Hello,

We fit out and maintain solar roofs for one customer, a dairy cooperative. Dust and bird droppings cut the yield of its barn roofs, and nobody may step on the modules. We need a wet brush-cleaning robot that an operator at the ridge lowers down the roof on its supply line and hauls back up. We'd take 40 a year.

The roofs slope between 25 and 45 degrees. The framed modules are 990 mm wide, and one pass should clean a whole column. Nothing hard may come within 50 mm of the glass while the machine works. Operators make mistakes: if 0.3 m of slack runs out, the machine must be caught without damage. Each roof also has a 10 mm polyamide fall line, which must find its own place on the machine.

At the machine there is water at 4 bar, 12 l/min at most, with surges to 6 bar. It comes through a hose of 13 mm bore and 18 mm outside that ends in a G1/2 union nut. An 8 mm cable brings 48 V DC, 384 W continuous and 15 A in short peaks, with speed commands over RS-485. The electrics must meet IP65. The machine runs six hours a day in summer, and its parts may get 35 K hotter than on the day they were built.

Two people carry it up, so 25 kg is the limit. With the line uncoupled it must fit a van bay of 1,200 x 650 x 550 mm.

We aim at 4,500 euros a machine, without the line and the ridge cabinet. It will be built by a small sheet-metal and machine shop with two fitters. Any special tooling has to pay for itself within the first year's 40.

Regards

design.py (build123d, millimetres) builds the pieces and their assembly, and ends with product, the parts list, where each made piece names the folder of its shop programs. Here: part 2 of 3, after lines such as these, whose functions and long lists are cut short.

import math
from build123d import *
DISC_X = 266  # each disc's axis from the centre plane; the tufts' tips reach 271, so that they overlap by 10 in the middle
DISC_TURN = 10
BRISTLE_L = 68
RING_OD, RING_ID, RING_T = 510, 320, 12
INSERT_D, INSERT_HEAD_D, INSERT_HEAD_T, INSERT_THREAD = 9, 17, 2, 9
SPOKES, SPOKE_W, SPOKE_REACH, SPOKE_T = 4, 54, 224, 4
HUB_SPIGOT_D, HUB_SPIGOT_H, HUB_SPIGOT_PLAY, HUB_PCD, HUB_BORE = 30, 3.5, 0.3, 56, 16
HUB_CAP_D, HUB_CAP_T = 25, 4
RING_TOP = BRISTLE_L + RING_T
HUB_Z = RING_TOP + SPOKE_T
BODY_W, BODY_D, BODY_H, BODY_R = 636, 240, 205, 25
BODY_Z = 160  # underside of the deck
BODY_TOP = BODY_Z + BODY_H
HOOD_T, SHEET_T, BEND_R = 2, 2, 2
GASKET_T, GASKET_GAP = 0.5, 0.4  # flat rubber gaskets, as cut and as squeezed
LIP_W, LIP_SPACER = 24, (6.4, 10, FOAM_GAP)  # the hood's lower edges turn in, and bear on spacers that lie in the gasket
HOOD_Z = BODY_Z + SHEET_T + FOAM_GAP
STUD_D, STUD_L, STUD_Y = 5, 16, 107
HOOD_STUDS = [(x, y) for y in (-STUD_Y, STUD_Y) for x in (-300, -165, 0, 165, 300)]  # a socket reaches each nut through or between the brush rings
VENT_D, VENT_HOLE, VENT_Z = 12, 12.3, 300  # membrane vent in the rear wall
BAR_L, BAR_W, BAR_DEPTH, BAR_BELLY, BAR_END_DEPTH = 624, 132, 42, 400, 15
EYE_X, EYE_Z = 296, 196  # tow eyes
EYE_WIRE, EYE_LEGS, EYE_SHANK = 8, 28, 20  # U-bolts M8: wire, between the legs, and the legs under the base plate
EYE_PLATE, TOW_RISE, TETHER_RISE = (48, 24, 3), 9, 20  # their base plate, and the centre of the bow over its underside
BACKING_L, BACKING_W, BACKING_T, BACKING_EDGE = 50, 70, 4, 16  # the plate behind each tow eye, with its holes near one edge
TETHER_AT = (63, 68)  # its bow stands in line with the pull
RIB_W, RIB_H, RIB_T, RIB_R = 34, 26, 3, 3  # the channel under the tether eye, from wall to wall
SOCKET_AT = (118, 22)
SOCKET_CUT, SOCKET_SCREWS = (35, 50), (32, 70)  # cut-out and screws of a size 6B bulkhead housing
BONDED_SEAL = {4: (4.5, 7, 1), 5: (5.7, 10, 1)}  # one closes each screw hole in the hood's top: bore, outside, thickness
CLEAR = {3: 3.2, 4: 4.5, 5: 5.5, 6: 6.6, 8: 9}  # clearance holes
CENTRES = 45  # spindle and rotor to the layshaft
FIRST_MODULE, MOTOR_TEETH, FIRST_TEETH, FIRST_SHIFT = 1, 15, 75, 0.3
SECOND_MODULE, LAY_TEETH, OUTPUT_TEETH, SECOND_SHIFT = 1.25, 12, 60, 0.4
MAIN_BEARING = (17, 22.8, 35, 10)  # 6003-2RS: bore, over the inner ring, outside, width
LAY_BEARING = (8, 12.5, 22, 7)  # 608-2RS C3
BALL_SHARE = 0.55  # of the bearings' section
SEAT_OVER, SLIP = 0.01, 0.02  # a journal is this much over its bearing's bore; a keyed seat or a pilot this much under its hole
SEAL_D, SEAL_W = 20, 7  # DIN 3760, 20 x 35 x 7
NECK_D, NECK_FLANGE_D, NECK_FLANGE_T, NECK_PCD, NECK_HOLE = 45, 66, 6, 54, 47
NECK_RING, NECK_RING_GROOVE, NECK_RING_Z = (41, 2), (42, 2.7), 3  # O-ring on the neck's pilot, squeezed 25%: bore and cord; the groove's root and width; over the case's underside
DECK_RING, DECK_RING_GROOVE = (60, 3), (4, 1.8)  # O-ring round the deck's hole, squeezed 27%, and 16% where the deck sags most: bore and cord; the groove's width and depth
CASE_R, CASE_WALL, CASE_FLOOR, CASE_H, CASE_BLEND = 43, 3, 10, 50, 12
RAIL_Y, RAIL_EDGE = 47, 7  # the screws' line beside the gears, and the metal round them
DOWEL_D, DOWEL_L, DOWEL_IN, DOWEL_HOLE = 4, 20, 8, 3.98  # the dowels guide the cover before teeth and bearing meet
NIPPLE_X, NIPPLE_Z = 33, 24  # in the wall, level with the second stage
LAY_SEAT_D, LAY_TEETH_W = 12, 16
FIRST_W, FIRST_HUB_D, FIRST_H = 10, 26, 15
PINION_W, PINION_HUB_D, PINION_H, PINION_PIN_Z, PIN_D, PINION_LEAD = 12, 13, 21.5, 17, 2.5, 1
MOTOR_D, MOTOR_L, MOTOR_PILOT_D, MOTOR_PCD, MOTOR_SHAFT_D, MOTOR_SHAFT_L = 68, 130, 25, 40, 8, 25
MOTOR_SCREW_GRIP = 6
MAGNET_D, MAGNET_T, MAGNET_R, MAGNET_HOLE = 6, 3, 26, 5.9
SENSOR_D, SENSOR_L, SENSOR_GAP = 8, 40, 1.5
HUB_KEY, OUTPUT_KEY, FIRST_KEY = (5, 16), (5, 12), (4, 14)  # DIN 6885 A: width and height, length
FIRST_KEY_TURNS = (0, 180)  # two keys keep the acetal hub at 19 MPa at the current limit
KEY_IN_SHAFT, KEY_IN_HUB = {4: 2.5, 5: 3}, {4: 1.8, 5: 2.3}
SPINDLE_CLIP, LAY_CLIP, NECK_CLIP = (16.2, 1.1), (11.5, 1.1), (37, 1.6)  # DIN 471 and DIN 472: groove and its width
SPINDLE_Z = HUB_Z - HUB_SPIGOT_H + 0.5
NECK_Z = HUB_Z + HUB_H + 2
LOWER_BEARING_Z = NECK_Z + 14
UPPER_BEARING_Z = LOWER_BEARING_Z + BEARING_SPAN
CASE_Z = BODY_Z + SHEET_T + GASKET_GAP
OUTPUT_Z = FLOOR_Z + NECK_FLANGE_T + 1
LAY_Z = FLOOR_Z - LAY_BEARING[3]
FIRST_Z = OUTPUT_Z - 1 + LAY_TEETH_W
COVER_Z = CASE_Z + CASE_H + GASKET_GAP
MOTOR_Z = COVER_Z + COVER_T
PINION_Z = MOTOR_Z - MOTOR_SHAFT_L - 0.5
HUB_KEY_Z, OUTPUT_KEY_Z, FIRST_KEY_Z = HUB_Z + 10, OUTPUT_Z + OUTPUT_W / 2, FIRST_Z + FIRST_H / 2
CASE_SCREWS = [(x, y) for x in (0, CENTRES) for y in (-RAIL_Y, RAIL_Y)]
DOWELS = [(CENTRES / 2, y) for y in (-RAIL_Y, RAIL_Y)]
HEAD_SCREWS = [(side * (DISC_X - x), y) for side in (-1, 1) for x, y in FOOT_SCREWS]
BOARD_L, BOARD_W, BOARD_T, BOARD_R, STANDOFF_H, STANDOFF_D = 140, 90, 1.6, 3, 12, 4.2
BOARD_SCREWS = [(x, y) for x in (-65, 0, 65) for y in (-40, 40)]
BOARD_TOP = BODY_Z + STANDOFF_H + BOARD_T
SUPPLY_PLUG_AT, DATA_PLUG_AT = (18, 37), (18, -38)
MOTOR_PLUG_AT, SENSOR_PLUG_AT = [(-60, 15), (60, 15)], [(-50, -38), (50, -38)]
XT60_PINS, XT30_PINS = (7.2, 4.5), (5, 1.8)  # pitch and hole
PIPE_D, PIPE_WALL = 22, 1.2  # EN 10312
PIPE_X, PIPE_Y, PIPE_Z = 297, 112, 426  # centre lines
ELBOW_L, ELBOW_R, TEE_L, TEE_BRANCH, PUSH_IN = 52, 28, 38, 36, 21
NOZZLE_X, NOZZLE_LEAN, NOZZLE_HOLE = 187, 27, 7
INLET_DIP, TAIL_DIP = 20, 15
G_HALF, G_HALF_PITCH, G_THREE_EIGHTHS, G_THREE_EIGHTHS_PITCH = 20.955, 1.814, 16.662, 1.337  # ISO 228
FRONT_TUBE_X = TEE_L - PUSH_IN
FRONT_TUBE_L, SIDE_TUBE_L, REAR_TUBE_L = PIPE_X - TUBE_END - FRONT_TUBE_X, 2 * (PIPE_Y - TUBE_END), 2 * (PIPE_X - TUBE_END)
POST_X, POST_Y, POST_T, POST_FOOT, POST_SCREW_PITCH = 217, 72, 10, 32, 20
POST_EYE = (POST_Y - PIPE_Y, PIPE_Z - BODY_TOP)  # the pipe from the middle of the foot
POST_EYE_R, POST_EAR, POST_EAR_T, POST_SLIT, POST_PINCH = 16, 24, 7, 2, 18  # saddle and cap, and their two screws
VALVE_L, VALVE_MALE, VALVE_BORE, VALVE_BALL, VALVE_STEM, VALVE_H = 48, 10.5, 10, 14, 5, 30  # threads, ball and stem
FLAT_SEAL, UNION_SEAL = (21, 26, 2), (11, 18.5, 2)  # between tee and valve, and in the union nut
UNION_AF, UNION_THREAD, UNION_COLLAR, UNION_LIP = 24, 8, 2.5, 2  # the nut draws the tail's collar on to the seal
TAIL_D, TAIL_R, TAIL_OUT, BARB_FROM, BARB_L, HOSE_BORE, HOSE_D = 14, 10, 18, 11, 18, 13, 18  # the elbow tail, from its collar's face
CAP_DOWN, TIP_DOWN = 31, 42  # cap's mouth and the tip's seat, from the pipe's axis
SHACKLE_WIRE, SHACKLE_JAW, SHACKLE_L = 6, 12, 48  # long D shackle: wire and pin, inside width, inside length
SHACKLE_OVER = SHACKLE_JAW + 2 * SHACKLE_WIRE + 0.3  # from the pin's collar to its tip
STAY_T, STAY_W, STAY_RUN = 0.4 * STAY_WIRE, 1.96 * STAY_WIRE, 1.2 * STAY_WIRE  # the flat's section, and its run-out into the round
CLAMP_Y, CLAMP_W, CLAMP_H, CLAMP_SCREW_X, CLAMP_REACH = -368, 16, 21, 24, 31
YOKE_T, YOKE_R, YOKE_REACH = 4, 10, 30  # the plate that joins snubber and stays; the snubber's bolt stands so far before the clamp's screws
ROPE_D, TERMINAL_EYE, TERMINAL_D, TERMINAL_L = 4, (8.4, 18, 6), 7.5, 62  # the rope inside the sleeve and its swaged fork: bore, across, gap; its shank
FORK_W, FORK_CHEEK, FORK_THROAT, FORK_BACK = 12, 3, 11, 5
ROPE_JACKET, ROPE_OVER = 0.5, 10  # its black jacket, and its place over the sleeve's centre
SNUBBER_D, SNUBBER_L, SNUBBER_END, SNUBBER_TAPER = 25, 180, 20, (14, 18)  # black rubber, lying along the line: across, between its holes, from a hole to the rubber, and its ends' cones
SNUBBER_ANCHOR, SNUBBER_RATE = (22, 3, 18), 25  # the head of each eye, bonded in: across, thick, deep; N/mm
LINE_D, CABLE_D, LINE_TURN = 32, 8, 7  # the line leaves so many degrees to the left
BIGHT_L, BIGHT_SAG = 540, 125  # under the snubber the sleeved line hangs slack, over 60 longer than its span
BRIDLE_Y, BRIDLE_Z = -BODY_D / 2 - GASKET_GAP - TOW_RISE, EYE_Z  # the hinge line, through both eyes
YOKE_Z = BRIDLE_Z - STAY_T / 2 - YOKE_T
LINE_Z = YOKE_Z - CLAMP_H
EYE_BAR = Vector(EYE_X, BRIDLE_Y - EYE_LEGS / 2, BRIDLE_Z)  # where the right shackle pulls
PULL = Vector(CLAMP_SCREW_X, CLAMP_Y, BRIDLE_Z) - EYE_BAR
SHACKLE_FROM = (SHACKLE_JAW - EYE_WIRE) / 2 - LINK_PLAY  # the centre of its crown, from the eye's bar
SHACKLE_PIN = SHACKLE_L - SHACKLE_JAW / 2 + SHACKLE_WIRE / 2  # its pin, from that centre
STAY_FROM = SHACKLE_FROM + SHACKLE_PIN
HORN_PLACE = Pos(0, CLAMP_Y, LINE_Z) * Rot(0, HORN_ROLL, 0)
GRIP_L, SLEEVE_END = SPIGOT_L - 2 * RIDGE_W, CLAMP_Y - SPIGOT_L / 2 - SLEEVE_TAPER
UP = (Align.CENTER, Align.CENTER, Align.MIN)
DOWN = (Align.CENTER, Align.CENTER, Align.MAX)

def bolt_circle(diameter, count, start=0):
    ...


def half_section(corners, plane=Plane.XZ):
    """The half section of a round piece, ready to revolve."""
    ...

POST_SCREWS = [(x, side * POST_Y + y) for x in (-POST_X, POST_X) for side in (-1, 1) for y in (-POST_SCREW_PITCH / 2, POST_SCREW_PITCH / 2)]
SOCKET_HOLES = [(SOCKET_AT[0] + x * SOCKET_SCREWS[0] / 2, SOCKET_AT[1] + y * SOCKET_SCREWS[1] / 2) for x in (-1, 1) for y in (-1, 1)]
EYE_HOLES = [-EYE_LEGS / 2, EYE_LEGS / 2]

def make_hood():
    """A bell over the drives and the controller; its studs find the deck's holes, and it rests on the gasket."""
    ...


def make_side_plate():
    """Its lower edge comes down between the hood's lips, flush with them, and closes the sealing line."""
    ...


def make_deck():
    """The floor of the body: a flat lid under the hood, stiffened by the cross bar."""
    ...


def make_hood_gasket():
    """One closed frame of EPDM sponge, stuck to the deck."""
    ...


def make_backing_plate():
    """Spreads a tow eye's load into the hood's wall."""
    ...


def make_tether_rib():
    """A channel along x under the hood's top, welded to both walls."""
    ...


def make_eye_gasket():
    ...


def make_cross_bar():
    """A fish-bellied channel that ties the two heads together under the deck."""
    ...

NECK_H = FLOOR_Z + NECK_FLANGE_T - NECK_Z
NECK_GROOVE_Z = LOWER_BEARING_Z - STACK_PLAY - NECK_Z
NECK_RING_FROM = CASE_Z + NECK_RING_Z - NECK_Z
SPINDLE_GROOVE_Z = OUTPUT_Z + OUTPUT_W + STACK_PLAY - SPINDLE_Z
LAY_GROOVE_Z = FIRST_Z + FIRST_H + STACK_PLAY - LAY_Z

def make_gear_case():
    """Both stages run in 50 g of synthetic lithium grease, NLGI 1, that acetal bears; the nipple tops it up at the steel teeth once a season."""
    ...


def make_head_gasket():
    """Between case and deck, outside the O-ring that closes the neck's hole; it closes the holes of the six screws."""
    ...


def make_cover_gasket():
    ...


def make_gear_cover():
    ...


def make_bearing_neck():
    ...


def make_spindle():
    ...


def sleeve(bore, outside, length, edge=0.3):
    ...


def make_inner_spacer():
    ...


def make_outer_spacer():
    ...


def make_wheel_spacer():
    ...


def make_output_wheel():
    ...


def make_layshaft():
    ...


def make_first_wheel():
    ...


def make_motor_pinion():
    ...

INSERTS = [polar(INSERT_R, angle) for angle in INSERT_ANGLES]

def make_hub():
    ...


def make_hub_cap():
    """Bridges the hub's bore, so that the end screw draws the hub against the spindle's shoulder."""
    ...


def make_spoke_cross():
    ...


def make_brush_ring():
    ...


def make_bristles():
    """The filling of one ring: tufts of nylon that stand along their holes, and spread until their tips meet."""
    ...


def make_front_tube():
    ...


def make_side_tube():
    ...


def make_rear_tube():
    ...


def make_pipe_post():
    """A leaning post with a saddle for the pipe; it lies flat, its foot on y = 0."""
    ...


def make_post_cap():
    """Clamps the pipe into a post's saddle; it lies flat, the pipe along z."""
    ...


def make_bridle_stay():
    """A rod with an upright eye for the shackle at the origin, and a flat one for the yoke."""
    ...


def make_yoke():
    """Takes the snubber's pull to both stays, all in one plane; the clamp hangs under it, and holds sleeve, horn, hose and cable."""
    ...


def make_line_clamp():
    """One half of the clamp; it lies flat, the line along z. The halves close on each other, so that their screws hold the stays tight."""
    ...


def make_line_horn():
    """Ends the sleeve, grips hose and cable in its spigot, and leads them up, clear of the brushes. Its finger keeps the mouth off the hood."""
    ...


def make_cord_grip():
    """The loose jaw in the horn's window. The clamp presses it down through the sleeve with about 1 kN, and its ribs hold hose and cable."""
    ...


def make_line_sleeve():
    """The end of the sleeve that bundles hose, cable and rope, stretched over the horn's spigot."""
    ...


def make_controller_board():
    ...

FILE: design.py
# ================================================================ bought: fasteners and machine parts
def screw(head, d, length, key, top):
    """A screw with the given head outline, and a hexagon socket in its top."""
    with BuildPart() as part:
        revolve(half_section([(0, -length), (d / 2, -length, 0.1 * d), *head, (0, top)]), Axis.Z)
        with BuildSketch(Plane.XY.offset(top)):
            RegularPolygon(key / 2, 6, major_radius=False)
        extrude(amount=-0.4 * d, mode=Mode.SUBTRACT)
    return part.part


def make_cap_screw(d, length):  # ISO 4762
    across, key = {3: (5.5, 2.5), 4: (7, 3), 5: (8.5, 4), 6: (10, 5)}[d]
    return screw([(d / 2, 0), (across / 2, 0), (across / 2, d, 0.08 * d)], d, length, key, d)


def make_button_screw(d, length):  # ISO 7380
    across, key = {5: (9.5, 3), 6: (10.5, 4), 8: (14, 5)}[d]
    return screw([(d / 2, 0), (across / 2, 0), (across / 2, 0.08 * d), (0.44 * across, 0.26 * d), (0.35 * across, 0.43 * d), (0.24 * across, 0.55 * d)], d, length, key, 0.55 * d)


def make_countersunk_screw(d, length):  # ISO 10642
    return screw([(d / 2, -0.62 * d), (1.12 * d, 0)], d, length, 2.5, 0)


def make_nut(d, across, high, collar=0):
    with BuildPart() as nut:
        with BuildSketch():
            RegularPolygon(across / 2, 6, major_radius=False)
        extrude(amount=high)
        if collar:  # the nylon insert's collar
            Cylinder(0.47 * across, high + collar, align=UP)
        Hole(d / 2)
    return nut.part


def make_washer(bore, outside, thick):
    with BuildPart() as washer:
        Cylinder(outside / 2, thick, align=UP)
        Hole(bore / 2)
    return washer.part


def make_o_ring(bore, cord):
    with BuildPart() as ring:
        Torus((bore + cord) / 2, cord / 2)
    return ring.part


def make_flange_nut():  # DIN 6923 M5
    with BuildPart() as nut:
        add(make_nut(STUD_D, 8, 5))
        revolve(half_section([(STUD_D / 2, 0), (5.9, 0), (5.9, 1), (3.9, 1.9), (STUD_D / 2, 1.9)]), Axis.Z)
    return nut.part


def make_stud():
    with BuildPart() as stud:
        revolve(half_section([(0, 0), (STUD_D / 2, 0), (STUD_D / 2, STUD_L, 0.6), (0, STUD_L)]), Axis.Z)
    return stud.part


def make_standoff():
    with BuildPart() as standoff:
        Cylinder(STANDOFF_D / 2, STANDOFF_H, align=UP)
        with Locations((0, 0, STANDOFF_H)):
            Hole(1.5, 5)
    return standoff.part


def make_insert():
    """A sleeve nut; the end of its sleeve, at z = 0, bears on the spoke."""
    head, foot = INSERT_HEAD_D / 2, -RING_T - INSERT_HEAD_T
    with BuildPart() as insert:
        revolve(half_section([(3, 0), (INSERT_D / 2, 0, 0.2), (INSERT_D / 2, -RING_T), (head, -RING_T), (head, foot, 1), (0, foot), (0, -INSERT_THREAD), (3, -INSERT_THREAD)]), Axis.Z)
        with BuildSketch(Plane.XY.offset(foot)):
            RegularPolygon(2, 6, major_radius=False)
        extrude(amount=4, mode=Mode.SUBTRACT)
    return insert.part


def make_grease_nipple():  # DIN 71412 A, M6
    with BuildPart() as nipple:
        revolve(half_section([(1.25, -5.5), (3, -5.5, 0.6), (3, 3), (2.45, 4.4), (2.45, 5.8), (3.25, 6.8), (3.25, 7.9), (1.6, 10.5), (0, 10.5), (0, 3), (1.25, 3)]), Axis.Z)
        with BuildSketch():
            RegularPolygon(3.5, 6, major_radius=False)
            Circle(2, mode=Mode.SUBTRACT)
        extrude(amount=3)
    return nipple.part


def make_vent():
    with BuildPart() as vent:
        with BuildSketch():
            RegularPolygon(8, 6, major_radius=False)
        extrude(amount=3)
        revolve(half_section([(3.5, -10), (VENT_D / 2, -10, 0.8), (VENT_D / 2, 1), (7.5, 1), (7.5, 6, 1), (0, 6), (0, 0), (3.5, 0)]), Axis.Z)
    return vent.part


def make_pin(d, length, edge):
    with BuildPart() as pin:
        Cylinder(d / 2, length, align=UP)
        chamfer(pin.edges().filter_by(GeomType.CIRCLE), edge)
    return pin.part


def make_spring_pin():
    with BuildPart() as pin:
        Cylinder(PIN_D / 2, 12)
        chamfer(pin.edges().filter_by(GeomType.CIRCLE), 0.25)
        Hole(PIN_D / 2 - 0.5)
        with Locations((0, -PIN_D / 2)):
            Box(0.3, PIN_D, 12, mode=Mode.SUBTRACT)
    return pin.part


def make_key(width, length):
    with BuildPart() as key:
        with BuildSketch():
            SlotOverall(length, width)
        extrude(amount=width)
        chamfer(key.edges().filter_by(Plane.XY), 0.25)
    return key.part


def ball_row(bore, outside, width, play=0):
    with BuildPart() as row:
        with Locations((0, 0, width / 2)):
            Torus((bore + outside) / 4, BALL_SHARE * (outside - bore) / 4 + play)
    return row.part


def make_inner_ring(bore, over, outside, width):
    with BuildPart() as ring:
        add(sleeve(bore, over, width, 0.2))
        add(ball_row(bore, outside, width, 0.03), mode=Mode.SUBTRACT)
    return ring.part


def make_outer_ring(bore, over, outside, width):
    with BuildPart() as ring:
        add(sleeve(over + 0.4, outside, width, 0.2))
        add(ball_row(bore, outside, width))
    return ring.part


def make_shaft_circlip(groove, wide, lug):  # DIN 471, 1 thick
    inner, across = groove / 2, 3.35
    with BuildPart() as ring:
        with BuildSketch():
            with Locations((0, 0.2 * wide)):
                Circle(inner + 0.8 * wide)
            with Locations((-across, -0.6 * inner), (across, -0.6 * inner)):
                Rectangle(3.4, inner + lug, align=(Align.CENTER, Align.MAX))
            Circle(inner + lug, mode=Mode.INTERSECT)
            Circle(inner, mode=Mode.SUBTRACT)
            Rectangle(3.3, inner + 2 * lug, align=(Align.CENTER, Align.MAX), mode=Mode.SUBTRACT)
            with Locations(*[(side * across, -math.sqrt((inner + lug - 1.7) ** 2 - across**2)) for side in (-1, 1)]):
                Circle(0.85, mode=Mode.SUBTRACT)
        extrude(amount=1)
    return ring.part


def make_bore_circlip():  # DIN 472, 35 x 1.5
    outer, wide, lug, gap = NECK_CLIP[0] / 2, 3.4, 5.4, 6.8
    with BuildPart() as ring:
        with BuildSketch():
            Circle(outer + wide)
            with Locations((0, -0.2 * wide)):
                Circle(outer - 0.8 * wide, mode=Mode.SUBTRACT)
            with PolarLocations(outer, 2, -112, 88):
                Rectangle(2 * lug, 6.5)
            Circle(outer, mode=Mode.INTERSECT)
            Rectangle(gap, 2 * outer, align=(Align.CENTER, Align.MAX), mode=Mode.SUBTRACT)
            with PolarLocations(outer - lug + 2.5, 2, -112, 88):
                Circle(1.25, mode=Mode.SUBTRACT)
        extrude(amount=1.5)
    return ring.part


def make_shaft_seal():
    shaft, room = SEAL_D / 2, (MAIN_BEARING[2] - SEAL_D) / 2
    case = [(0.93, 0), (1, 0.1), (1, 0.9), (0.93, 1), (0.76, 1), (0.72, 0.95), (0.72, 0.28)]
    lips = [(0.3, 0.28), (0.25, 0.42), (0.38, 0.6), (0.36, 0.88), (0.23, 0.95), (0, 0.72), (0.2, 0.2), (0, 0.1), (0, 0.04), (0.22, 0)]
    with BuildPart() as seal:
        revolve(half_section([(shaft + a * room, b * SEAL_W) for a, b in case + lips]), Axis.Z)
    return seal.part


def make_eye_bolt(rise):
    """A U-bolt with its base plate welded on; its bow stands in the XZ plane."""
    leg = EYE_LEGS / 2
    with BuildPart() as bolt:
        with BuildLine(Plane.XZ):
            Line((leg, -EYE_SHANK), (leg, rise))
            CenterArc((0, rise), leg, 0, 180)
            Line((-leg, rise), (-leg, -EYE_SHANK))
        with BuildSketch(Plane.XY.offset(-EYE_SHANK)):
            with Locations((leg, 0)):
                Circle(EYE_WIRE / 2)
        sweep()
        chamfer(bolt.edges().group_by(Axis.Z)[0], 0.75)
        with BuildSketch():
            SlotOverall(*EYE_PLATE[:2])
        extrude(amount=EYE_PLATE[2])
    return bolt.part


def make_rope_terminal():
    """A fork round the origin, with its swaged shank along -y; it takes the snubber's eye in line with the rope."""
    bore, across, gap = TERMINAL_EYE
    back = FORK_THROAT + FORK_BACK
    with BuildPart() as terminal:
        with BuildSketch():
            Circle(across / 2)
            Rectangle(FORK_W, back, align=(Align.CENTER, Align.MAX))
        extrude(amount=gap / 2 + FORK_CHEEK, both=True)
        Box(across, 2 * FORK_THROAT, gap, mode=Mode.SUBTRACT)
        revolve(half_section([(0, -back), (gap / 2 + FORK_CHEEK - 1, -back), (TERMINAL_D / 2, -back - FORK_BACK), (TERMINAL_D / 2, -TERMINAL_L, 1), (0, -TERMINAL_L)], Plane.XY), Axis.Y)
        Hole(bore / 2)
    return terminal.part


def make_snubber_eye():
    """A flat eye round the origin; its shank runs along -y, to a head inside the rubber."""
    (bore, across, thick), (head, head_t, deep) = TERMINAL_EYE, SNUBBER_ANCHOR
    with BuildPart() as eye:
        with BuildSketch():
            Circle(across / 2)
            Rectangle(thick, SNUBBER_END + deep, align=(Align.CENTER, Align.MAX))
        extrude(amount=thick / 2, both=True)
        with Locations(Plane.XZ.offset(SNUBBER_END + deep)):
            Cylinder(head / 2, head_t, align=UP)
        Hole(bore / 2)
    return eye.part


SNUBBER_EYES = [Location(), Location((0, -SNUBBER_L), 180)]


def make_snubber():
    cone = [(SNUBBER_TAPER[0] / 2, SNUBBER_END), (SNUBBER_D / 2, SNUBBER_END + SNUBBER_TAPER[1])]
    with BuildPart() as rubber:
        revolve(half_section([(0, -SNUBBER_END), *[(r, -y) for r, y in cone], *[(r, y - SNUBBER_L) for r, y in reversed(cone)], (0, SNUBBER_END - SNUBBER_L)], Plane.XY), Axis.Y)
        with Locations(*SNUBBER_EYES):
            add(make_snubber_eye(), mode=Mode.SUBTRACT)
    return rubber.part


def make_shackle():
    """Its legs point along +x from the centre of the crown."""
    leg = (SHACKLE_JAW + SHACKLE_WIRE) / 2
    with BuildPart() as shackle:
        with BuildLine():
            Line((SHACKLE_PIN, leg), (0, leg))
            CenterArc((0, 0), leg, 90, 180)
            Line((0, -leg), (SHACKLE_PIN, -leg))
        with BuildSketch(Plane.YZ.offset(SHACKLE_PIN)):
            with Locations((leg, 0)):
                Circle(SHACKLE_WIRE / 2)
        sweep()
        with Locations(*[Plane.XZ.offset(y) * Pos(SHACKLE_PIN, 0) for y in (-leg, leg)]):
            Cylinder(SHACKLE_WIRE + 0.5, SHACKLE_WIRE + 0.6)
        with Locations(Plane.XZ.offset(2 * leg) * Pos(SHACKLE_PIN, 0)):  # the pin passes one lug and screws into the other
            CounterBoreHole(SHACKLE_WIRE / 2, SHACKLE_WIRE / 2 + 0.15, 2 * leg)
    return shackle.part


def make_shackle_pin():
    with BuildPart() as pin:
        revolve(half_section([(0, -SHACKLE_OVER), (SHACKLE_WIRE / 2, -SHACKLE_OVER, 0.6), (SHACKLE_WIRE / 2, 0), (5, 0), (5, 2), (0, 2)]), Axis.Z)
        with BuildSketch(Plane.YZ):  # the flat grip
            with Locations((0, 6)):
                Circle(5.5)
                Circle(1.5, mode=Mode.SUBTRACT)
        extrude(amount=1.5, both=True)
    return pin.part


# ================================================================ bought: electrics
MOTOR_LEAD_Z = MOTOR_L - 14
SOCKET_W, SOCKET_L, SOCKET_FLANGE_L, SOCKET_FLANGE_T, SOCKET_H, SOCKET_INSERT = 43, 60, 80, 5, 32, 14
PLUG_H, PLUG_OUTLET_Z, PLUG_GLAND_L = 112, 82, 34
LEVER_Z, LEVER_H, LEVER_T = 14, 100, 6
XT60, XT30, XH = (15.6, 8.2, 8), (10.2, 5.2, 6), (9.9, 5.8, 7)  # board sockets: length, width, height
XH4 = (12.4, *XH[1:])  # the data lead has four poles, so that its plug goes into no sensor's socket
PLUG_OUT = 8  # a plug's grip stands this far out of its socket


def make_motor():
    r = MOTOR_D / 2
    with BuildPart() as motor:
        revolve(half_section([(MOTOR_SHAFT_D / 2 + 0.05, -2), ((MOTOR_PILOT_D - SLIP) / 2, -2, 0.4), ((MOTOR_PILOT_D - SLIP) / 2, 0), (r, 0, 0.5), (r, 10), (r - 0.5, 10), (r - 0.5, MOTOR_L - 24),
                              (r, MOTOR_L - 24), (r, MOTOR_L, 2), (0, MOTOR_L), (0, 30), (MOTOR_SHAFT_D / 2 + 0.05, 30)]), Axis.Z)
        with Locations(*bolt_circle(MOTOR_PCD, 4, 45)):
            Cylinder(2.5, 8, align=UP, mode=Mode.SUBTRACT)
        with Locations((r, 0, MOTOR_LEAD_Z)):  # the leads' grommet
            Box(8, 16, 9)
    return motor.part


def make_motor_shaft():
    with BuildPart() as shaft:
        revolve(half_section([(0, -MOTOR_SHAFT_L), (MOTOR_SHAFT_D / 2 - 0.005, -MOTOR_SHAFT_L, 0.5), (MOTOR_SHAFT_D / 2 - 0.005, 29.9), (0, 29.9)]), Axis.Z)
        with Locations(Plane.YZ * Pos(0, PINION_Z + PINION_PIN_Z - MOTOR_Z)):
            Hole(PIN_D / 2)
    return shaft.part


def make_speed_sensor():
    with BuildPart() as sensor:
        revolve(half_section([(0, 0), (SENSOR_D / 2, 0, 0.5), (SENSOR_D / 2, SENSOR_L - 8), (3.3, SENSOR_L - 8), (2.6, SENSOR_L), (0, SENSOR_L)]), Axis.Z)
    return sensor.part


def make_power_socket():
    with BuildPart() as socket:
        with BuildSketch():
            RectangleRounded(SOCKET_W, SOCKET_FLANGE_L, 5)
            with GridLocations(*SOCKET_SCREWS, 2, 2):
                Circle(CLEAR[4] / 2, mode=Mode.SUBTRACT)
        extrude(amount=SOCKET_FLANGE_T)
        with BuildSketch():
            RectangleRounded(SOCKET_W, SOCKET_L, 5)
        extrude(amount=SOCKET_H)
        Box(27, 44, SOCKET_INSERT, align=DOWN)  # the contact insert
        with Locations((0, 0, SOCKET_H)):
            Box(27.2, 44.2, 12, align=DOWN, mode=Mode.SUBTRACT)
    return socket.part


def make_socket_lever():
    """The stirrup that locks the plug; it lies closed against its left side."""
    with BuildPart() as lever:
        with BuildSketch(Plane.YZ.offset(-SOCKET_W / 2)):
            with Locations((0, LEVER_Z)):
                RectangleRounded(SOCKET_L - 12, LEVER_H, 8, align=(Align.CENTER, Align.MIN))
            with Locations((0, LEVER_Z + 10)):
                RectangleRounded(SOCKET_L - 20, LEVER_H - 16, 4, align=(Align.CENTER, Align.MIN), mode=Mode.SUBTRACT)
        extrude(amount=-LEVER_T)
    return lever.part


def make_power_plug():
    with BuildPart() as plug:
        with BuildSketch(Plane.YZ):
            with BuildLine():
                Polyline((-SOCKET_L / 2, SOCKET_H), (SOCKET_L / 2, SOCKET_H), (SOCKET_L / 2, PLUG_OUTLET_Z), (SOCKET_L / 2 - 12, PLUG_H), (-SOCKET_L / 2, PLUG_H), close=True)
            make_face()
        extrude(amount=SOCKET_W / 2, both=True)
        fillet([e for e in plug.edges() if e.center().Z > SOCKET_H + 1 and abs(e.center().Z - PLUG_OUTLET_Z) > 1], 6)
        with Locations((0, 0, SOCKET_H)):
            Box(27, 44, 12, align=DOWN)
        outlet = Plane.XZ.shift_origin((0, 0, PLUG_OUTLET_Z)).offset(SOCKET_L / 2)  # M20 gland
        with Locations(outlet):
            Cylinder(10.5, PLUG_GLAND_L - 8, align=UP)
        with BuildSketch(outlet.offset(11)):
            RegularPolygon(12, 6, major_radius=False)
        extrude(amount=PLUG_GLAND_L - 19)
        with Locations(outlet.offset(PLUG_GLAND_L - 8)):
            Cone(11.5, 7, 8, align=UP)
    return plug.part


def keyed(length, width):
    """A plug's outline: two corners are cut off, so that it goes in one way only."""
    with BuildSketch() as outline:
        Rectangle(length, width)
        chamfer(outline.vertices().group_by(Axis.X)[0], width / 4)
    return outline.sketch


def make_board_socket(length, width, height):
    with BuildPart() as socket:
        extrude(keyed(length, width), height)
        extrude(Pos(0, 0, 2) * keyed(length - 1.6, width - 1.6), height, mode=Mode.SUBTRACT)
    return socket.part


def make_board_plug(length, width, height):
    with BuildPart() as plug:
        extrude(Pos(0, 0, 2) * keyed(length - 1.7, width - 1.7), height)
        extrude(Pos(0, 0, height) * keyed(length, width), PLUG_OUT)
    return plug.part


# ================================================================ bought: water
def press_socket(start, end):
    """The half section of a press fitting's socket along +y, with the bead of its O-ring near the mouth."""
    r, bore = PIPE_D / 2, PIPE_D / 2 - PIPE_WALL
    return [(bore, start), (r + 0.5, start), (r + 1.5, start + 2), (r + 1.5, end - 9), (r + 4, end - 7), (r + 4, end - 4), (r + 1.5, end - 2), (r + 1.5, end), (r, end, 0.5), (r, end - PUSH_IN), (bore, end - PUSH_IN)]


def make_press_elbow():
    """Its legs point along +x and +y from the corner."""
    with BuildPart() as elbow:
        with BuildSketch(Plane.XZ.offset(-ELBOW_R)):
            Circle(PIPE_D / 2 + 0.5)
            Circle(PIPE_D / 2 - PIPE_WALL, mode=Mode.SUBTRACT)
        revolve(axis=Axis((ELBOW_R, ELBOW_R, 0), (0, 0, 1)), revolution_arc=90)
        revolve(half_section(press_socket(ELBOW_R, ELBOW_L), Plane.XY), Axis.Y)
        revolve(half_section(press_socket(ELBOW_R, ELBOW_L), Plane.YX), Axis.X)
    return elbow.part


def make_press_tee():
    """Its run lies along x, its threaded branch along -y."""
    half = press_socket(0, TEE_L)[3:]
    with BuildPart() as tee:
        revolve(half_section(half + [(r, -x, *edge) for r, x, *edge in reversed(half)], Plane.YX), Axis.X)
        revolve(half_section([(0, 0), (10, 0), (10, 16 - TEE_BRANCH), (14, 16 - TEE_BRANCH), (14, -TEE_BRANCH), (0, -TEE_BRANCH)], Plane.XY), Axis.Y)
        with Locations(Plane.YZ):
            Hole(PIPE_D / 2 - PIPE_WALL)
        with Locations(Plane.XZ.offset(TEE_BRANCH)):
            CounterBoreHole(8, G_HALF / 2, 13, TEE_BRANCH)
    return tee.part


def make_valve_body():
    shoulder = VALVE_L / 2 - VALVE_MALE
    with BuildPart() as body:
        with BuildSketch(Plane.YZ):
            Circle(G_HALF / 2)
        extrude(amount=VALVE_L / 2, both=True)
        chamfer(body.edges().filter_by(GeomType.CIRCLE), 1.2)
        with BuildSketch(Plane.YZ):
            RegularPolygon(12.5, 6, major_radius=False)
        extrude(amount=shoulder, both=True)
        Cylinder(VALVE_STEM / 2 + 2.5, 0.62 * VALVE_H, align=UP)
        with Locations(Plane.YZ):
            Hole(VALVE_BORE / 2)
        Sphere(VALVE_BALL / 2 + 0.15, mode=Mode.SUBTRACT)
        Cylinder(VALVE_STEM / 2 + 0.1, VALVE_H, align=UP, mode=Mode.SUBTRACT)
    return body.part


def make_valve_handle():
    low = 0.62 * VALVE_H + 0.3
    with BuildPart() as handle:
        Sphere(VALVE_BALL / 2)
        Cylinder(VALVE_STEM / 2, low + 1, align=UP)
        with Locations(Plane.YZ):
            Hole(VALVE_BORE / 2)
        with BuildSketch(Plane.XY.offset(low)):
            Circle(VALVE_STEM / 2 + 7)
            SlotOverall(34, 9)
        extrude(amount=VALVE_H - low)
        fillet(handle.faces().sort_by(Axis.Z)[-1].edges(), 0.8)
    return handle.part


def make_hose_tail():
    """An elbow: its collar faces -z at z = 0, and the hose leaves along +x, between the barbs and the crimped ferrule."""
    bore, ferrule, end, barbs = VALVE_BORE / 2, HOSE_D / 2 + 0.2, BARB_FROM + BARB_L, 3
    pitch = (BARB_L - 6) / barbs
    teeth = [point for k in range(barbs, 0, -1) for point in ((HOSE_BORE / 2 + 0.65, end - k * pitch), (HOSE_BORE / 2 - 0.1, end - (k - 1) * pitch))]
    with BuildPart() as tail:
        revolve(half_section([(bore, 0), (UNION_SEAL[1] / 2, 0), (UNION_SEAL[1] / 2, UNION_COLLAR), (TAIL_D / 2, UNION_COLLAR), (TAIL_D / 2, TAIL_OUT - TAIL_R), (bore, TAIL_OUT - TAIL_R)]), Axis.Z)
        with BuildSketch(Plane.XY.offset(TAIL_OUT - TAIL_R)):
            Circle(TAIL_D / 2)
            Circle(bore, mode=Mode.SUBTRACT)
        revolve(axis=Axis((TAIL_R, 0, TAIL_OUT - TAIL_R), (0, 1, 0)), revolution_arc=90)
        revolve(half_section([(bore, TAIL_R), (TAIL_D / 2, TAIL_R), (TAIL_D / 2, BARB_FROM), (ferrule + 1, BARB_FROM, 0.5), (ferrule + 1, end - 2), (ferrule, end - 2), (ferrule, BARB_FROM + 2),
                              (HOSE_BORE / 2, BARB_FROM + 2), (HOSE_BORE / 2, end - barbs * pitch), *teeth, (bore, end)], Plane.YX.offset(-TAIL_OUT)), Axis((0, 0, TAIL_OUT), (1, 0, 0)))
    return tail.part


def make_union_nut():
    """Turns free on the tail, in its coordinates; a few turns part the line from the machine."""
    mouth = -UNION_SEAL[2] - UNION_THREAD
    with BuildPart() as nut:
        with BuildSketch(Plane.XY.offset(mouth)):
            RegularPolygon(UNION_AF / 2, 6, major_radius=False)
        extrude(amount=UNION_COLLAR + UNION_LIP - mouth)
        with Locations(Plane.YX.offset(-mouth)):
            CounterBoreHole(TAIL_D / 2 + 0.2, G_HALF / 2, UNION_COLLAR - mouth)
    return nut.part


HOLDER_W, HOLDER_R, HOLDER_EAR, HOLDER_SCREW_Y, HOLDER_EAR_T, HOLDER_SLIT = 20, 16, 25, 20, 8, 2
HOLDER_SCREWS = [(0, -HOLDER_SCREW_Y), (0, HOLDER_SCREW_Y)]


def holder_half(side):
    """The upper (1) or lower (-1) half of a saddle, across the pipe."""
    with BuildSketch(Plane.YZ) as half:
        Circle(HOLDER_R)
        RectangleRounded(2 * HOLDER_EAR, 2 * HOLDER_EAR_T, 2)
        Circle(PIPE_D / 2, mode=Mode.SUBTRACT)
        with Locations((0, side * (HOLDER_SLIT + HOLDER_R) / 2)):
            Rectangle(2 * HOLDER_EAR, HOLDER_R, mode=Mode.INTERSECT)
    return half.sketch


def make_nozzle_holder():
    """The lower half of a two-piece saddle round the pipe (along x), with the nozzle's stem down; it comes off the finished ring."""
    with BuildPart() as holder:
        extrude(holder_half(-1), HOLDER_W / 2, both=True)
        Cylinder(9.5, CAP_DOWN - 1, align=DOWN)
        Cylinder(G_THREE_EIGHTHS / 2, TIP_DOWN, align=DOWN)
        with Locations(Plane.YZ):
            Hole(PIPE_D / 2)
        Hole(NOZZLE_HOLE / 2)
        with Locations(*HOLDER_SCREWS):
            Hole(2)
    return holder.part


def make_holder_strap():
    with BuildPart() as strap:
        extrude(holder_half(1), HOLDER_W / 2, both=True)
        with Locations(*HOLDER_SCREWS):
            Hole(CLEAR[4] / 2)
    return strap.part


def make_nozzle_cap():
    bore, seat = G_THREE_EIGHTHS / 2, CAP_DOWN - TIP_DOWN - 2
    with BuildPart() as cap:
        revolve(half_section([(bore, 0), (14, 0, 1), (14, -15), (10, -20), (6.1, -20), (6.1, seat), (bore, seat)]), Axis.Z)
        with PolarLocations(14, 8):  # grip ribs
            with Locations((0, 0, -8)):
                Cylinder(2, 13)
    return cap.part


def make_nozzle_tip():
    with BuildPart() as tip:
        revolve(half_section([(3.5, 0), (7.5, 0), (7.5, -2), (6, -2), (6, -13, 1.5), (0.8, -13), (0.8, -9), (3.5, -6)]), Axis.Z)
        with Locations((0, 0, -13)):  # the slot that spreads the fan along the pipe
            Box(12, 1.8, 4, mode=Mode.SUBTRACT)
    return tip.part


# ================================================================ places
def meshed(angle, teeth, other_teeth, toward):
    """How far a gear is turned that meshes with one turned by angle, and lies in the direction toward from it."""
    return toward + 180 + 180 / other_teeth - (angle - toward) * teeth / other_teeth


def named(piece, copies):
    return [f"{piece}-{k + 1}" for k in range(copies)]


def of_side(side, *pieces):
    """The copies of one head or disc; a piece of which it has several is (name, count)."""
    counted = [piece if isinstance(piece, tuple) else (piece, 1) for piece in pieces]
    return [f"{name}-{side * count + k + 1}" for name, count in counted for k in range(count)]


if __name__ == "__main__":
    flip = Rot(180, 0, 0)
    heads = [Pos(-DISC_X, 0), Pos(DISC_X, 0) * Rot(0, 0, 180)]  # +x of a head points to the centre plane
    disc_turns = [-DISC_TURN, DISC_TURN]
    lay_turns = [meshed(a, OUTPUT_TEETH, LAY_TEETH, 0) for a in disc_turns]
    discs = [head * Rot(0, 0, a) for head, a in zip(heads, disc_turns)]
    lays = [head * Pos(CENTRES, 0) * Rot(0, 0, a) for head, a in zip(heads, lay_turns)]
    rotors = [head * Rot(0, 0, meshed(a, FIRST_TEETH, MOTOR_TEETH, 180)) for head, a in zip(heads, lay_turns)]

    def on(places, part, z=0, at=((0, 0),), turn=Location()):
        """Copies of a part in each of the places: at a height, at each of the points."""
        return [place * Pos(x, y, z) * turn * part for place in places for x, y in at]

    def key_seat(diameter, key):
        return Pos(diameter / 2 - KEY_IN_SHAFT[key[0]], 0) * Rot(0, 90, 0)

    frame = [Location()]
    outward = [Rot(0, 0, a) for a in (0, 180)]  # the front, and the rear
    front_pipe, rear_pipe = [turn * Pos(0, -PIPE_Y, PIPE_Z) * Rot(-NOZZLE_LEAN, 0, 0) for turn in outward]
    side_pipes = [Rot(0, 0, a) * Pos(0, -PIPE_X, PIPE_Z) * Rot(-NOZZLE_LEAN, 0, 0) for a in (-90, 90)]

    nozzles = [front_pipe * Pos(-NOZZLE_X, 0), front_pipe * Pos(NOZZLE_X, 0), rear_pipe * Pos(NOZZLE_X, 0), rear_pipe * Pos(-NOZZLE_X, 0), *side_pipes]
    posts = [turn * Pos(side * x, -POST_Y, BODY_TOP) * Location(Plane.YZ) * Pos(0, 0, -POST_T / 2) for turn, side in zip(outward, (1, -1)) for x in (-POST_X, POST_X)]
    corners = [Location((x * PIPE_X, y * PIPE_Y, PIPE_Z), (0, 0, a)) for x, y, a in ((-1, -1, 0), (1, -1, 90), (-1, 1, 270), (1, 1, 180))]
    inlet = Pos(0, -PIPE_Y, PIPE_Z) * Rot(INLET_DIP, 0, 0)
    valve = inlet * Pos(0, VALVE_MALE - VALVE_L / 2 - TEE_BRANCH - FLAT_SEAL[2]) * Rot(0, 0, -90)
    union = inlet * Pos(0, VALVE_MALE - VALVE_L - TEE_BRANCH - FLAT_SEAL[2] - UNION_SEAL[2]) * Rot(90, 0, -TAIL_DIP)
    barb = union * Pos(BARB_FROM + BARB_L, 0, TAIL_OUT) * Rot(0, 90, 0)  # +z points along the hose
    socket = Pos(*SOCKET_AT, BODY_TOP)
    front_wall, rear_wall = Rot(90, 0, 0), Rot(-90, 0, 0)  # +z points out of the wall
    tow_eyes = [Pos(x, -BODY_D / 2, EYE_Z) * front_wall * Rot(0, 0, a) for x, a in ((-EYE_X, 90), (EYE_X, -90))]  # +y points away from the backing plate's long end
    lengthwise = Rot(0, 0, 90)
    eyes = [*tow_eyes, Pos(*TETHER_AT, BODY_TOP) * lengthwise]
    vent = Pos(0, BODY_D / 2, VENT_Z) * rear_wall
    nipples = [head * Pos(NIPPLE_X, -RAIL_Y - RAIL_EDGE, CASE_Z + NIPPLE_Z) * front_wall for head in heads]
    pull_angle = math.degrees(math.atan2(PULL.Y, PULL.X))
    pulls = [Pos(-EYE_BAR.X, EYE_BAR.Y, BRIDLE_Z) * Rot(0, 0, 180 - pull_angle), Pos(EYE_BAR) * Rot(0, 0, pull_angle) * flip]  # +x points from an eye to the clamp
    shackles = [pull * Pos(SHACKLE_FROM, 0) for pull in pulls]
    clamp = Pos(0, CLAMP_Y, LINE_Z)
    horn = HORN_PLACE
    clamp_screws = [(-CLAMP_SCREW_X, CLAMP_Y), (CLAMP_SCREW_X, CLAMP_Y)]
    snubber = Pos(0, CLAMP_Y - YOKE_REACH, YOKE_Z + YOKE_T + TERMINAL_EYE[2] / 2) * Rot(0, 0, -LINE_TURN)
    snubber_eyes = [snubber * place for place in SNUBBER_EYES]
    terminal = snubber * Pos(0, -SNUBBER_L)
    rope_screws = [snubber * Pos(0, 0, -TERMINAL_EYE[2] / 2 - YOKE_T), terminal * Pos(0, 0, -TERMINAL_EYE[2] / 2 - FORK_CHEEK)]
    main_bearings = [place * Pos(0, 0, z) for place in heads for z in (LOWER_BEARING_Z, UPPER_BEARING_Z)]
    lay_bearings = [place * Pos(CENTRES, 0, z) for place in heads for z in (LAY_Z, COVER_Z)]
    side_plate, front_tube, line_clamp = make_side_plate(), make_front_tube(), make_line_clamp()
    eye_nuts = [eye * Pos(x, 0, -HOOD_T - backing) * flip for eye, backing in zip(eyes, (BACKING_T, BACKING_T, RIB_T)) for x in EYE_HOLES]

    assembly = Compound(children=[
        Pos(0, 0, BODY_Z) * make_deck(),  # Deck-1
        Pos(0, 0, BODY_Z - BAR_DEPTH) * make_cross_bar(),  # Cross bar-1
        Pos(0, 0, HOOD_Z) * make_hood(),  # Hood-1
        *[turn * Pos(BODY_W / 2 - SHEET_T, 0, HOOD_Z) * Location(Plane.YZ) * side_plate for turn in outward[::-1]],  # Side plate
        Pos(0, 0, BODY_Z + SHEET_T) * make_hood_gasket(),  # Hood gasket-1
        *on(frame, make_washer(*LIP_SPACER), BODY_Z + SHEET_T, HOOD_STUDS),  # Hood spacer
        *on(frame, make_stud(), HOOD_Z + HOOD_T, HOOD_STUDS, flip),  # Hood stud
        *on(frame, make_flange_nut(), BODY_Z, HOOD_STUDS, flip),  # Hood nut
        vent * make_vent(),  # Vent-1
        vent * Pos(0, 0, -HOOD_T) * flip * make_nut(VENT_D, 18, 6),  # Vent nut-1
        *on(frame, make_button_screw(6, 16), BODY_Z - SHEET_T, HEAD_SCREWS, flip),  # Head screw
        *on(tow_eyes, make_eye_bolt(TOW_RISE), GASKET_GAP),  # Tow eye
        eyes[2] * Pos(0, 0, GASKET_GAP) * make_eye_bolt(TETHER_RISE),  # Tether eye-1
        *on(eyes, make_eye_gasket()),  # Eye gasket
        *on(tow_eyes, make_backing_plate(), -HOOD_T - BACKING_T),  # Backing plate
        Pos(TETHER_AT[0], 0, BODY_TOP - HOOD_T - RIB_H) * lengthwise * make_tether_rib(),  # Tether rib-1
        *on(eye_nuts, make_nut(8, 13, 6.8, 2.4)),  # Eye nut

        *on(heads, make_head_gasket(), CASE_Z - GASKET_GAP),  # Head gasket
        *on(heads, make_gear_case(), CASE_Z),  # Gear case
        *on(heads, make_o_ring(*DECK_RING), CASE_Z + (DECK_RING_GROOVE[1] - GASKET_GAP) / 2),  # Deck O-ring
        *on(nipples, make_grease_nipple()),  # Grease nipple
        *on(heads, make_cover_gasket(), COVER_Z - GASKET_GAP),  # Cover gasket
        *on(heads, make_gear_cover(), COVER_Z),  # Gear cover
        *on(heads, make_pin(DOWEL_D, DOWEL_L, 0.4), CASE_Z + CASE_H - DOWEL_IN, DOWELS),  # Dowel
        *on(heads, make_cap_screw(5, 20), MOTOR_Z, CASE_SCREWS),  # Cover screw
        *on(heads, make_bearing_neck(), NECK_Z),  # Bearing neck
        *on(heads, make_o_ring(NECK_RING_GROOVE[0], NECK_RING[1]), NECK_Z + NECK_RING_FROM + NECK_RING_GROOVE[1] / 2),  # Neck O-ring
        *on(heads, make_countersunk_screw(4, 12), NECK_Z + NECK_H, bolt_circle(NECK_PCD, 4, 45)),  # Neck screw
        *on(heads, make_shaft_seal(), NECK_Z + 1),  # Shaft seal
        *on(heads, make_bore_circlip(), NECK_Z + NECK_GROOVE_Z - 1.5),  # Neck circlip
        *on(main_bearings, make_outer_ring(*MAIN_BEARING)),  # Main bearing outer
        *on(main_bearings, make_inner_ring(*MAIN_BEARING)),  # Main bearing inner
        *on(heads, make_outer_spacer(), LOWER_BEARING_Z + MAIN_BEARING[3]),  # Outer spacer
        *on(discs, make_inner_spacer(), LOWER_BEARING_Z + MAIN_BEARING[3]),  # Inner spacer
        *on(discs, make_wheel_spacer(), UPPER_BEARING_Z + MAIN_BEARING[3]),  # Wheel spacer
        *on(discs, make_spindle(), SPINDLE_Z),  # Spindle
        *on(discs, make_key(*OUTPUT_KEY), OUTPUT_KEY_Z, turn=key_seat(MAIN_BEARING[0], OUTPUT_KEY)),  # Output key
        *on(discs, make_output_wheel(), OUTPUT_Z),  # Output wheel
        *on(discs, make_shaft_circlip(SPINDLE_CLIP[0], 2.3, 3.8), SPINDLE_Z + SPINDLE_GROOVE_Z),  # Spindle circlip
        *on(lay_bearings, make_outer_ring(*LAY_BEARING)),  # Layshaft bearing outer
        *on(lay_bearings, make_inner_ring(*LAY_BEARING)),  # Layshaft bearing inner
        *on(lays, make_layshaft(), LAY_Z),  # Layshaft
        *on([lay * Rot(0, 0, a) for lay in lays for a in FIRST_KEY_TURNS], make_key(*FIRST_KEY), FIRST_KEY_Z, turn=key_seat(LAY_SEAT_D, FIRST_KEY)),  # First key
        *on(lays, make_first_wheel(), FIRST_Z),  # First wheel
        *on(lays, make_pin(MAGNET_D, MAGNET_T, 0.15), FIRST_Z + FIRST_H - MAGNET_T, [(0, -MAGNET_R), (0, MAGNET_R)]),  # Magnet
        *on(lays, make_shaft_circlip(LAY_CLIP[0], 1.8, 3.3), LAY_Z + LAY_GROOVE_Z),  # Layshaft circlip
        *on(heads, make_motor(), MOTOR_Z),  # Motor
        *on(rotors, make_motor_shaft(), MOTOR_Z),  # Motor shaft
        *on(rotors, make_motor_pinion(), PINION_Z),  # Motor pinion
        *on(rotors, make_spring_pin(), PINION_Z + PINION_PIN_Z, turn=Rot(0, 90, 0)),  # Pinion pin
        *on(heads, make_cap_screw(5, 12), MOTOR_Z - MOTOR_SCREW_GRIP, bolt_circle(MOTOR_PCD, 4, 45), flip),  # Motor screw
        *on(heads, make_speed_sensor(), FIRST_Z + FIRST_H + SENSOR_GAP, [(CENTRES + MAGNET_R, 0)]),  # Speed sensor
        *on(heads, make_nut(SENSOR_D, 13, 4), MOTOR_Z, [(CENTRES + MAGNET_R, 0)]),  # Sensor nut

        *on(discs, make_key(*HUB_KEY), HUB_KEY_Z, turn=key_seat(HUB_BORE, HUB_KEY)),  # Hub key
        *on(discs, make_hub(), HUB_Z),  # Hub
        *on(discs, make_hub_cap(), HUB_Z - HUB_SPIGOT_H, turn=flip),  # Hub cap
        *on(discs, make_button_screw(6, 20), HUB_Z - HUB_SPIGOT_H - HUB_CAP_T, turn=flip),  # Spindle screw
        *on(discs, make_spoke_cross(), RING_TOP),  # Spoke cross
        *on(discs, make_button_screw(6, 16), RING_TOP, bolt_circle(HUB_PCD, SPOKES), flip),  # Hub screw
        *on(discs, make_brush_ring(), BRISTLE_L),  # Brush ring
        *on(discs, make_insert(), RING_TOP, INSERTS),  # Ring insert
        *on(discs, make_button_screw(6, 12), HUB_Z, INSERTS),  # Ring screw
        *on(discs, make_bristles(), BRISTLE_L),  # Bristles

        *on(frame, make_standoff(), BODY_Z, BOARD_SCREWS),  # Standoff
        Pos(0, 0, BOARD_TOP - BOARD_T) * make_controller_board(),  # Controller board-1
        *on(frame, make_cap_screw(3, 6), BOARD_TOP, BOARD_SCREWS),  # Board screw
        *on(frame, make_board_socket(*XT60), BOARD_TOP, [SUPPLY_PLUG_AT]),  # Supply socket
        *on(frame, make_board_plug(*XT60), BOARD_TOP, [SUPPLY_PLUG_AT]),  # Supply plug
        *on(frame, make_board_socket(*XT30), BOARD_TOP, MOTOR_PLUG_AT, lengthwise),  # Motor socket
        *on(frame, make_board_plug(*XT30), BOARD_TOP, MOTOR_PLUG_AT, lengthwise),  # Motor plug
        *on(frame, make_board_socket(*XH), BOARD_TOP, SENSOR_PLUG_AT),  # Signal socket
        *on(frame, make_board_plug(*XH), BOARD_TOP, SENSOR_PLUG_AT),  # Signal plug
        *on(frame, make_board_socket(*XH4), BOARD_TOP, [DATA_PLUG_AT]),  # Data socket
        *on(frame, make_board_plug(*XH4), BOARD_TOP, [DATA_PLUG_AT]),  # Data plug
        socket * make_power_socket(),  # Power socket-1
        socket * make_socket_lever(),  # Socket lever-1
        socket * make_power_plug(),  # Power plug-1
        *on(frame, make_washer(*BONDED_SEAL[4]), BODY_TOP + SOCKET_FLANGE_T, SOCKET_HOLES),  # Socket seal
        *on(frame, make_cap_screw(4, 16), BODY_TOP + SOCKET_FLANGE_T + BONDED_SEAL[4][2], SOCKET_HOLES),  # Socket screw
        *on(frame, make_nut(4, 7, 3.2, 1.8), BODY_TOP - HOOD_T, SOCKET_HOLES, flip),  # Socket nut

        *[front_pipe * turn * Pos(FRONT_TUBE_X, 0) * front_tube for turn in outward[::-1]],  # Front tube
        *on(side_pipes, make_side_tube(), at=[(-SIDE_TUBE_L / 2, 0)]),  # Side tube
        rear_pipe * Pos(-REAR_TUBE_L / 2, 0) * make_rear_tube(),  # Rear tube-1
        *on(corners, make_press_elbow()),  # Elbow
        inlet * make_press_tee(),  # Tee-1
        valve * make_valve_body(),  # Valve body-1
        valve * make_valve_handle(),  # Valve handle-1
        inlet * Pos(0, -TEE_BRANCH) * front_wall * make_washer(*FLAT_SEAL),  # Sealing ring-1
        union * flip * make_washer(*UNION_SEAL),  # Union seal-1
        union * make_hose_tail(),  # Hose tail-1
        union * make_union_nut(),  # Union nut-1
        *on(nozzles, make_nozzle_holder()),  # Nozzle holder
        *on(nozzles, make_holder_strap()),  # Holder strap
        *on(nozzles, make_cap_screw(4, 16), HOLDER_EAR_T, HOLDER_SCREWS),  # Holder screw
        *on(nozzles, make_nozzle_tip(), -TIP_DOWN),  # Nozzle tip
        *on(nozzles, make_nozzle_cap(), -CAP_DOWN),  # Nozzle cap
        *on(posts, make_pipe_post()),  # Pipe post
        *on(posts, make_post_cap(), at=[POST_EYE]),  # Post cap
        *on(posts, make_cap_screw(4, 16), POST_T / 2, [(POST_EYE[0] + x, POST_EYE[1] + POST_EAR_T) for x in (-POST_PINCH, POST_PINCH)], rear_wall),  # Pinch screw
        *on(frame, make_washer(*BONDED_SEAL[5]), BODY_TOP - HOOD_T, POST_SCREWS, flip),  # Post seal
        *on(frame, make_button_screw(5, 12), BODY_TOP - HOOD_T - BONDED_SEAL[5][2], POST_SCREWS, flip),  # Post screw

        *on(shackles, make_shackle()),  # Shackle
        *on(shackles, make_shackle_pin(), at=[(SHACKLE_PIN, -SHACKLE_OVER / 2 - 0.15)], turn=front_wall),  # Shackle pin
        *on(pulls, make_bridle_stay(), at=[(STAY_FROM, 0)]),  # Bridle stay
        *[clamp * turn * line_clamp for turn in (front_wall, rear_wall)],  # Line clamp
        horn * make_line_horn(),  # Line horn-1
        horn * make_cord_grip(),  # Cord grip-1
        clamp * make_line_sleeve(),  # Line sleeve-1
        Pos(0, CLAMP_Y, YOKE_Z) * make_yoke(),  # Yoke-1
        *on(frame, make_cap_screw(6, 60), BRIDLE_Z + STAY_T / 2, clamp_screws),  # Clamp screw
        *on(frame, make_nut(6, 10, 5.2, 1.8), LINE_Z - CLAMP_H, clamp_screws, flip),  # Clamp nut
        snubber * make_snubber(),  # Snubber-1
        *on(snubber_eyes, make_snubber_eye()),  # Snubber eye
        terminal * make_rope_terminal(),  # Rope terminal-1
        *on(rope_screws, make_button_screw(8, 25), turn=flip),  # Rope screw
        *on([snubber, terminal * Pos(0, 0, FORK_CHEEK)], make_nut(8, 13, 6.8, 2.4), TERMINAL_EYE[2] / 2),  # Rope nut
    ])

    # ============================================================ product
    SIDES = ["left", "right"]
    X, Y, Z = [1, 0, 0], [0, 1, 0], [0, 0, 1]
    BELOW, FRONT = [0, 0, -1], [0, -1, 0]

    def point(place, x=0, y=0, z=0):
        return [round(v, 2) for v in (place * Pos(x, y, z)).position]

    def way(place, x=0, y=0, z=0):
        return [round(v, 5) + 0 for v in (place * Pos(x, y, z)).position - place.position]

    def made(name, material, finish):
        return {name: {"folder": name.lower().replace(" ", "_"), "material": material, "finish": finish}}

    def standard(name):
        return {"bought": name, "finish": "stainless steel"}

    def unit(name, material, finish, grams, *threads):
        return {"bought": name, "material": material, "finish": finish, "grams": grams, **({"threads": list(threads)} if threads else {})}

    def bonded_seal(d, grams):
        return unit("bonded seal M{}, {} x {} x {}, stainless ring with EPDM lip".format(d, *BONDED_SEAL[d]), "stainless steel 316", "stainless steel", grams)

    def o_ring(bore, cord):
        return {"bought": f"ORING {bore}x{cord}", "material": "rubber NBR", "finish": "black rubber"}

    def sprung(name, grams):
        return {**unit(name, "spring steel", "blackened spring steel", grams), "flexible": True}

    def thread(male, d, pitch, start, end):
        return {"male": male, "d": d, "pitch": pitch, "from": start, "to": end}

    def put(copies, towards=None, travel=40):
        copies = [copies] if isinstance(copies, str) else copies
        return {"put": copies, **({"from": towards, "travel": travel} if towards else {})}

    def head_steps(side):
        """One drive head, built on the bench."""
        name, own = SIDES[side], lambda *pieces: of_side(side, *pieces)
        main, lay = [[[f"{kind} bearing {ring}-{2 * side + k}" for ring in ("outer", "inner")] for k in (1, 2)] for kind in ("Main", "Layshaft")]
        return [
            {"group": f"{name} spindle", "steps": [put(own("Spindle")), put(main[0], Z, 90), put(own("Inner spacer", "Outer spacer"), Z, 80), put(main[1], Z, 50)]},
            {"group": f"{name} neck", "steps": [put(own("Bearing neck")), put(f"@{name} spindle", BELOW, 100), put(own("Neck circlip"), BELOW, 50), put(own("Shaft seal"), BELOW, 50),
                                                 put(own("Neck O-ring"), BELOW, 100)]},
            {"group": f"{name} first wheel", "steps": [put(own("First wheel")), put(own(("Magnet", 2)), Z, 20)]},
            # both bearings are pressed on while the shaft's other end stands on the anvil, so that no force goes through their balls
            {"group": f"{name} layshaft", "steps": [
                put(own("Layshaft")), put(lay[0], BELOW, 20), *[put(key, way(lays[side], x), 20) for key, x in zip(own(("First key", 2)), (1, -1))],
                put(f"@{name} first wheel", Z), put(own("Layshaft circlip"), Z, 20), put(lay[1], Z, 20)]},
            # the output wheel reaches in under the first wheel, so both go down into the case together, in mesh
            {"group": f"{name} gears", "steps": [put(f"@{name} layshaft"), put(own("Output wheel"), way(heads[side], -1))]},
            {"group": f"{name} motor", "steps": [
                put(own("Motor", "Motor shaft")), put(own("Motor pinion"), BELOW), put(own("Pinion pin"), way(rotors[side], 1), 45),
                put(own("Gear cover"), BELOW), put(own(("Motor screw", 4)), BELOW)]},
            {"group": f"{name} head", "steps": [
                put(own("Gear case")), put(own(("Dowel", 2)), Z, 20), put(own("Grease nipple"), way(nipples[side], z=1), 20), put(f"@{name} neck", Z, 140), put(own(("Neck screw", 4)), Z, 60), put(own("Wheel spacer"), Z, 50),
                {"put": own("Output key"), "path": [way(discs[side], 10), [0, 0, 40]]}, put(f"@{name} gears", Z, 60),
                {"put": own("Spindle circlip"), "path": [[0, 0, 4], way(heads[side], -10), [0, 0, 40]]},
                # the grease goes in now, worked into all teeth; the cover then slides down its dowels by hand, and comes off the same way
                put(own("Cover gasket"), Z), put(f"@{name} motor", Z), put(own(("Cover screw", 4)), Z, 140), put(own("Speed sensor"), Z, 140), put(own("Sensor nut"), Z, 130),
                put(own("Deck O-ring"), BELOW, 100)]},  # a film of grease keeps it in its groove
        ]

    def disc_steps(side):
        name, own = SIDES[side], lambda *pieces: of_side(side, *pieces)
        return [
            put(own("Hub key"), way(discs[side], 1), 20), put(own("Hub"), BELOW), put(own("Hub cap"), BELOW, 20), put(own("Spindle screw"), BELOW),
            {"group": f"{name} brush", "steps": [
                put(own("Brush ring")), put(own(("Ring insert", 8)), BELOW, 20), put(own("Bristles"), BELOW, 20), put(own("Spoke cross"), Z, 20), put(own(("Ring screw", 8)), Z, 20)]},
            put(f"@{name} brush", BELOW, 30), put(own(("Hub screw", 4)), BELOW),
        ]

    def nozzle_steps(k):
        """A holder and its strap close round the finished ring; then tip and cap."""
        up, down = way(nozzles[k], z=1), way(nozzles[k], z=-1)
        return [put(of_side(k, "Nozzle holder"), down, 30), put(of_side(k, "Holder strap"), up, 30), put(of_side(k, ("Holder screw", 2)), up),
                put(of_side(k, "Nozzle tip"), down, 20), put(of_side(k, "Nozzle cap"), down, 30)]

    def end_steps(side):
        """One end of the pipe ring: the side tube with its elbows."""
        name = f"{SIDES[side]} end"
        return [{"group": name, "steps": [put(f"Side tube-{side + 1}"), put(f"Elbow-{side + 1}", FRONT), put(f"Elbow-{side + 3}", Y)]}, put(f"@{name}", [2 * side - 1, 0, 0])]

    def eye_steps(k, eye):
        """A U-bolt on its gasket, with lock nuts inside the hood; a tow eye has its backing plate."""
        out, inward = way(eyes[k], z=1), way(eyes[k], z=-1)
        backing = [put(of_side(k, "Backing plate"), inward, 30)] if k < len(tow_eyes) else []
        return [put(of_side(k, "Eye gasket"), out, 20), put(eye, out), *backing, put(of_side(k, ("Eye nut", 2)), inward, 30)]

    def shackle_step(side):
        """It is hooked through the eye along the wall, and swung round."""
        s = 2 * side - 1
        return {"put": [f"Shackle-{side + 1}"], "turn": {"at": point(pulls[side]), "axis": [0, 0, -s], "angle": round(180 + pull_angle, 2)}, "path": [[5 * s, 0, 0], [0, 1.3, 0], [70 * s, 0, 0]]}

    def cable(d, finish, *through):
        return {"d": d, "finish": finish, "through": [list(p) for p in through]}

    def motor_lead(side, pole, finish):
        """The left motor has its red lead on 48 V and the right one its black, so that the discs turn against each other."""
        s, (x, y) = 2 * side - 1, MOTOR_PLUG_AT[side]
        start, z, pin = s * (DISC_X - MOTOR_D / 2 - 4), MOTOR_Z + MOTOR_LEAD_Z, -s * pole * XT30_PINS[0] / 2
        return cable(3, finish, ("frame", [start, pin, z], [-s, 0, 0]), ("frame", [s * 120, y / 2 + pin, z - 55], [-s, 0, -0.9]), ("frame", [x, y + pin, BOARD_TOP + XT30[2] + PLUG_OUT], BELOW))

    def sensor_lead(side):
        s, z = 2 * side - 1, FIRST_Z + FIRST_H + SENSOR_GAP + SENSOR_L
        return cable(3.5, "grey plastic", ("frame", [s * (DISC_X - CENTRES - MAGNET_R), 0, z], Z), ("frame", [s * 150, -20, z + 35], [-s, -0.3, 0]), ("frame", [*SENSOR_PLUG_AT[side], BOARD_TOP + XH[2] + PLUG_OUT], BELOW))

    def hood_lead(d, finish, across, along, loop_y, plug_at, height):
        """From the socket to the board, with a loop that lets the hood lift off."""
        return cable(d, finish, ("frame", point(socket, across, along, -SOCKET_INSERT), BELOW), ("frame", [70 + across, loop_y, 305 - across], [-1, 0, 0]), ("frame", [-70 + across, loop_y, 325 - across], [-1, 0, 0]),
                     ("frame", [-105 + across, loop_y, 285], BELOW), ("frame", [plug_at[0] + across / 2, plug_at[1], BOARD_TOP + height + PLUG_OUT], BELOW))

    def along_line(up):
        """Points along the line from its far end to the bight, so far over its centre; the rope is level with its terminal."""
        return [("bridle", [x, y, terminal.position.Z - ROPE_OVER + up], [lean, 1, 0]) for x, y, lean in ((-93, -1750, 0.02), (-62, SLEEVE_END - BIGHT_L, 0.08))]
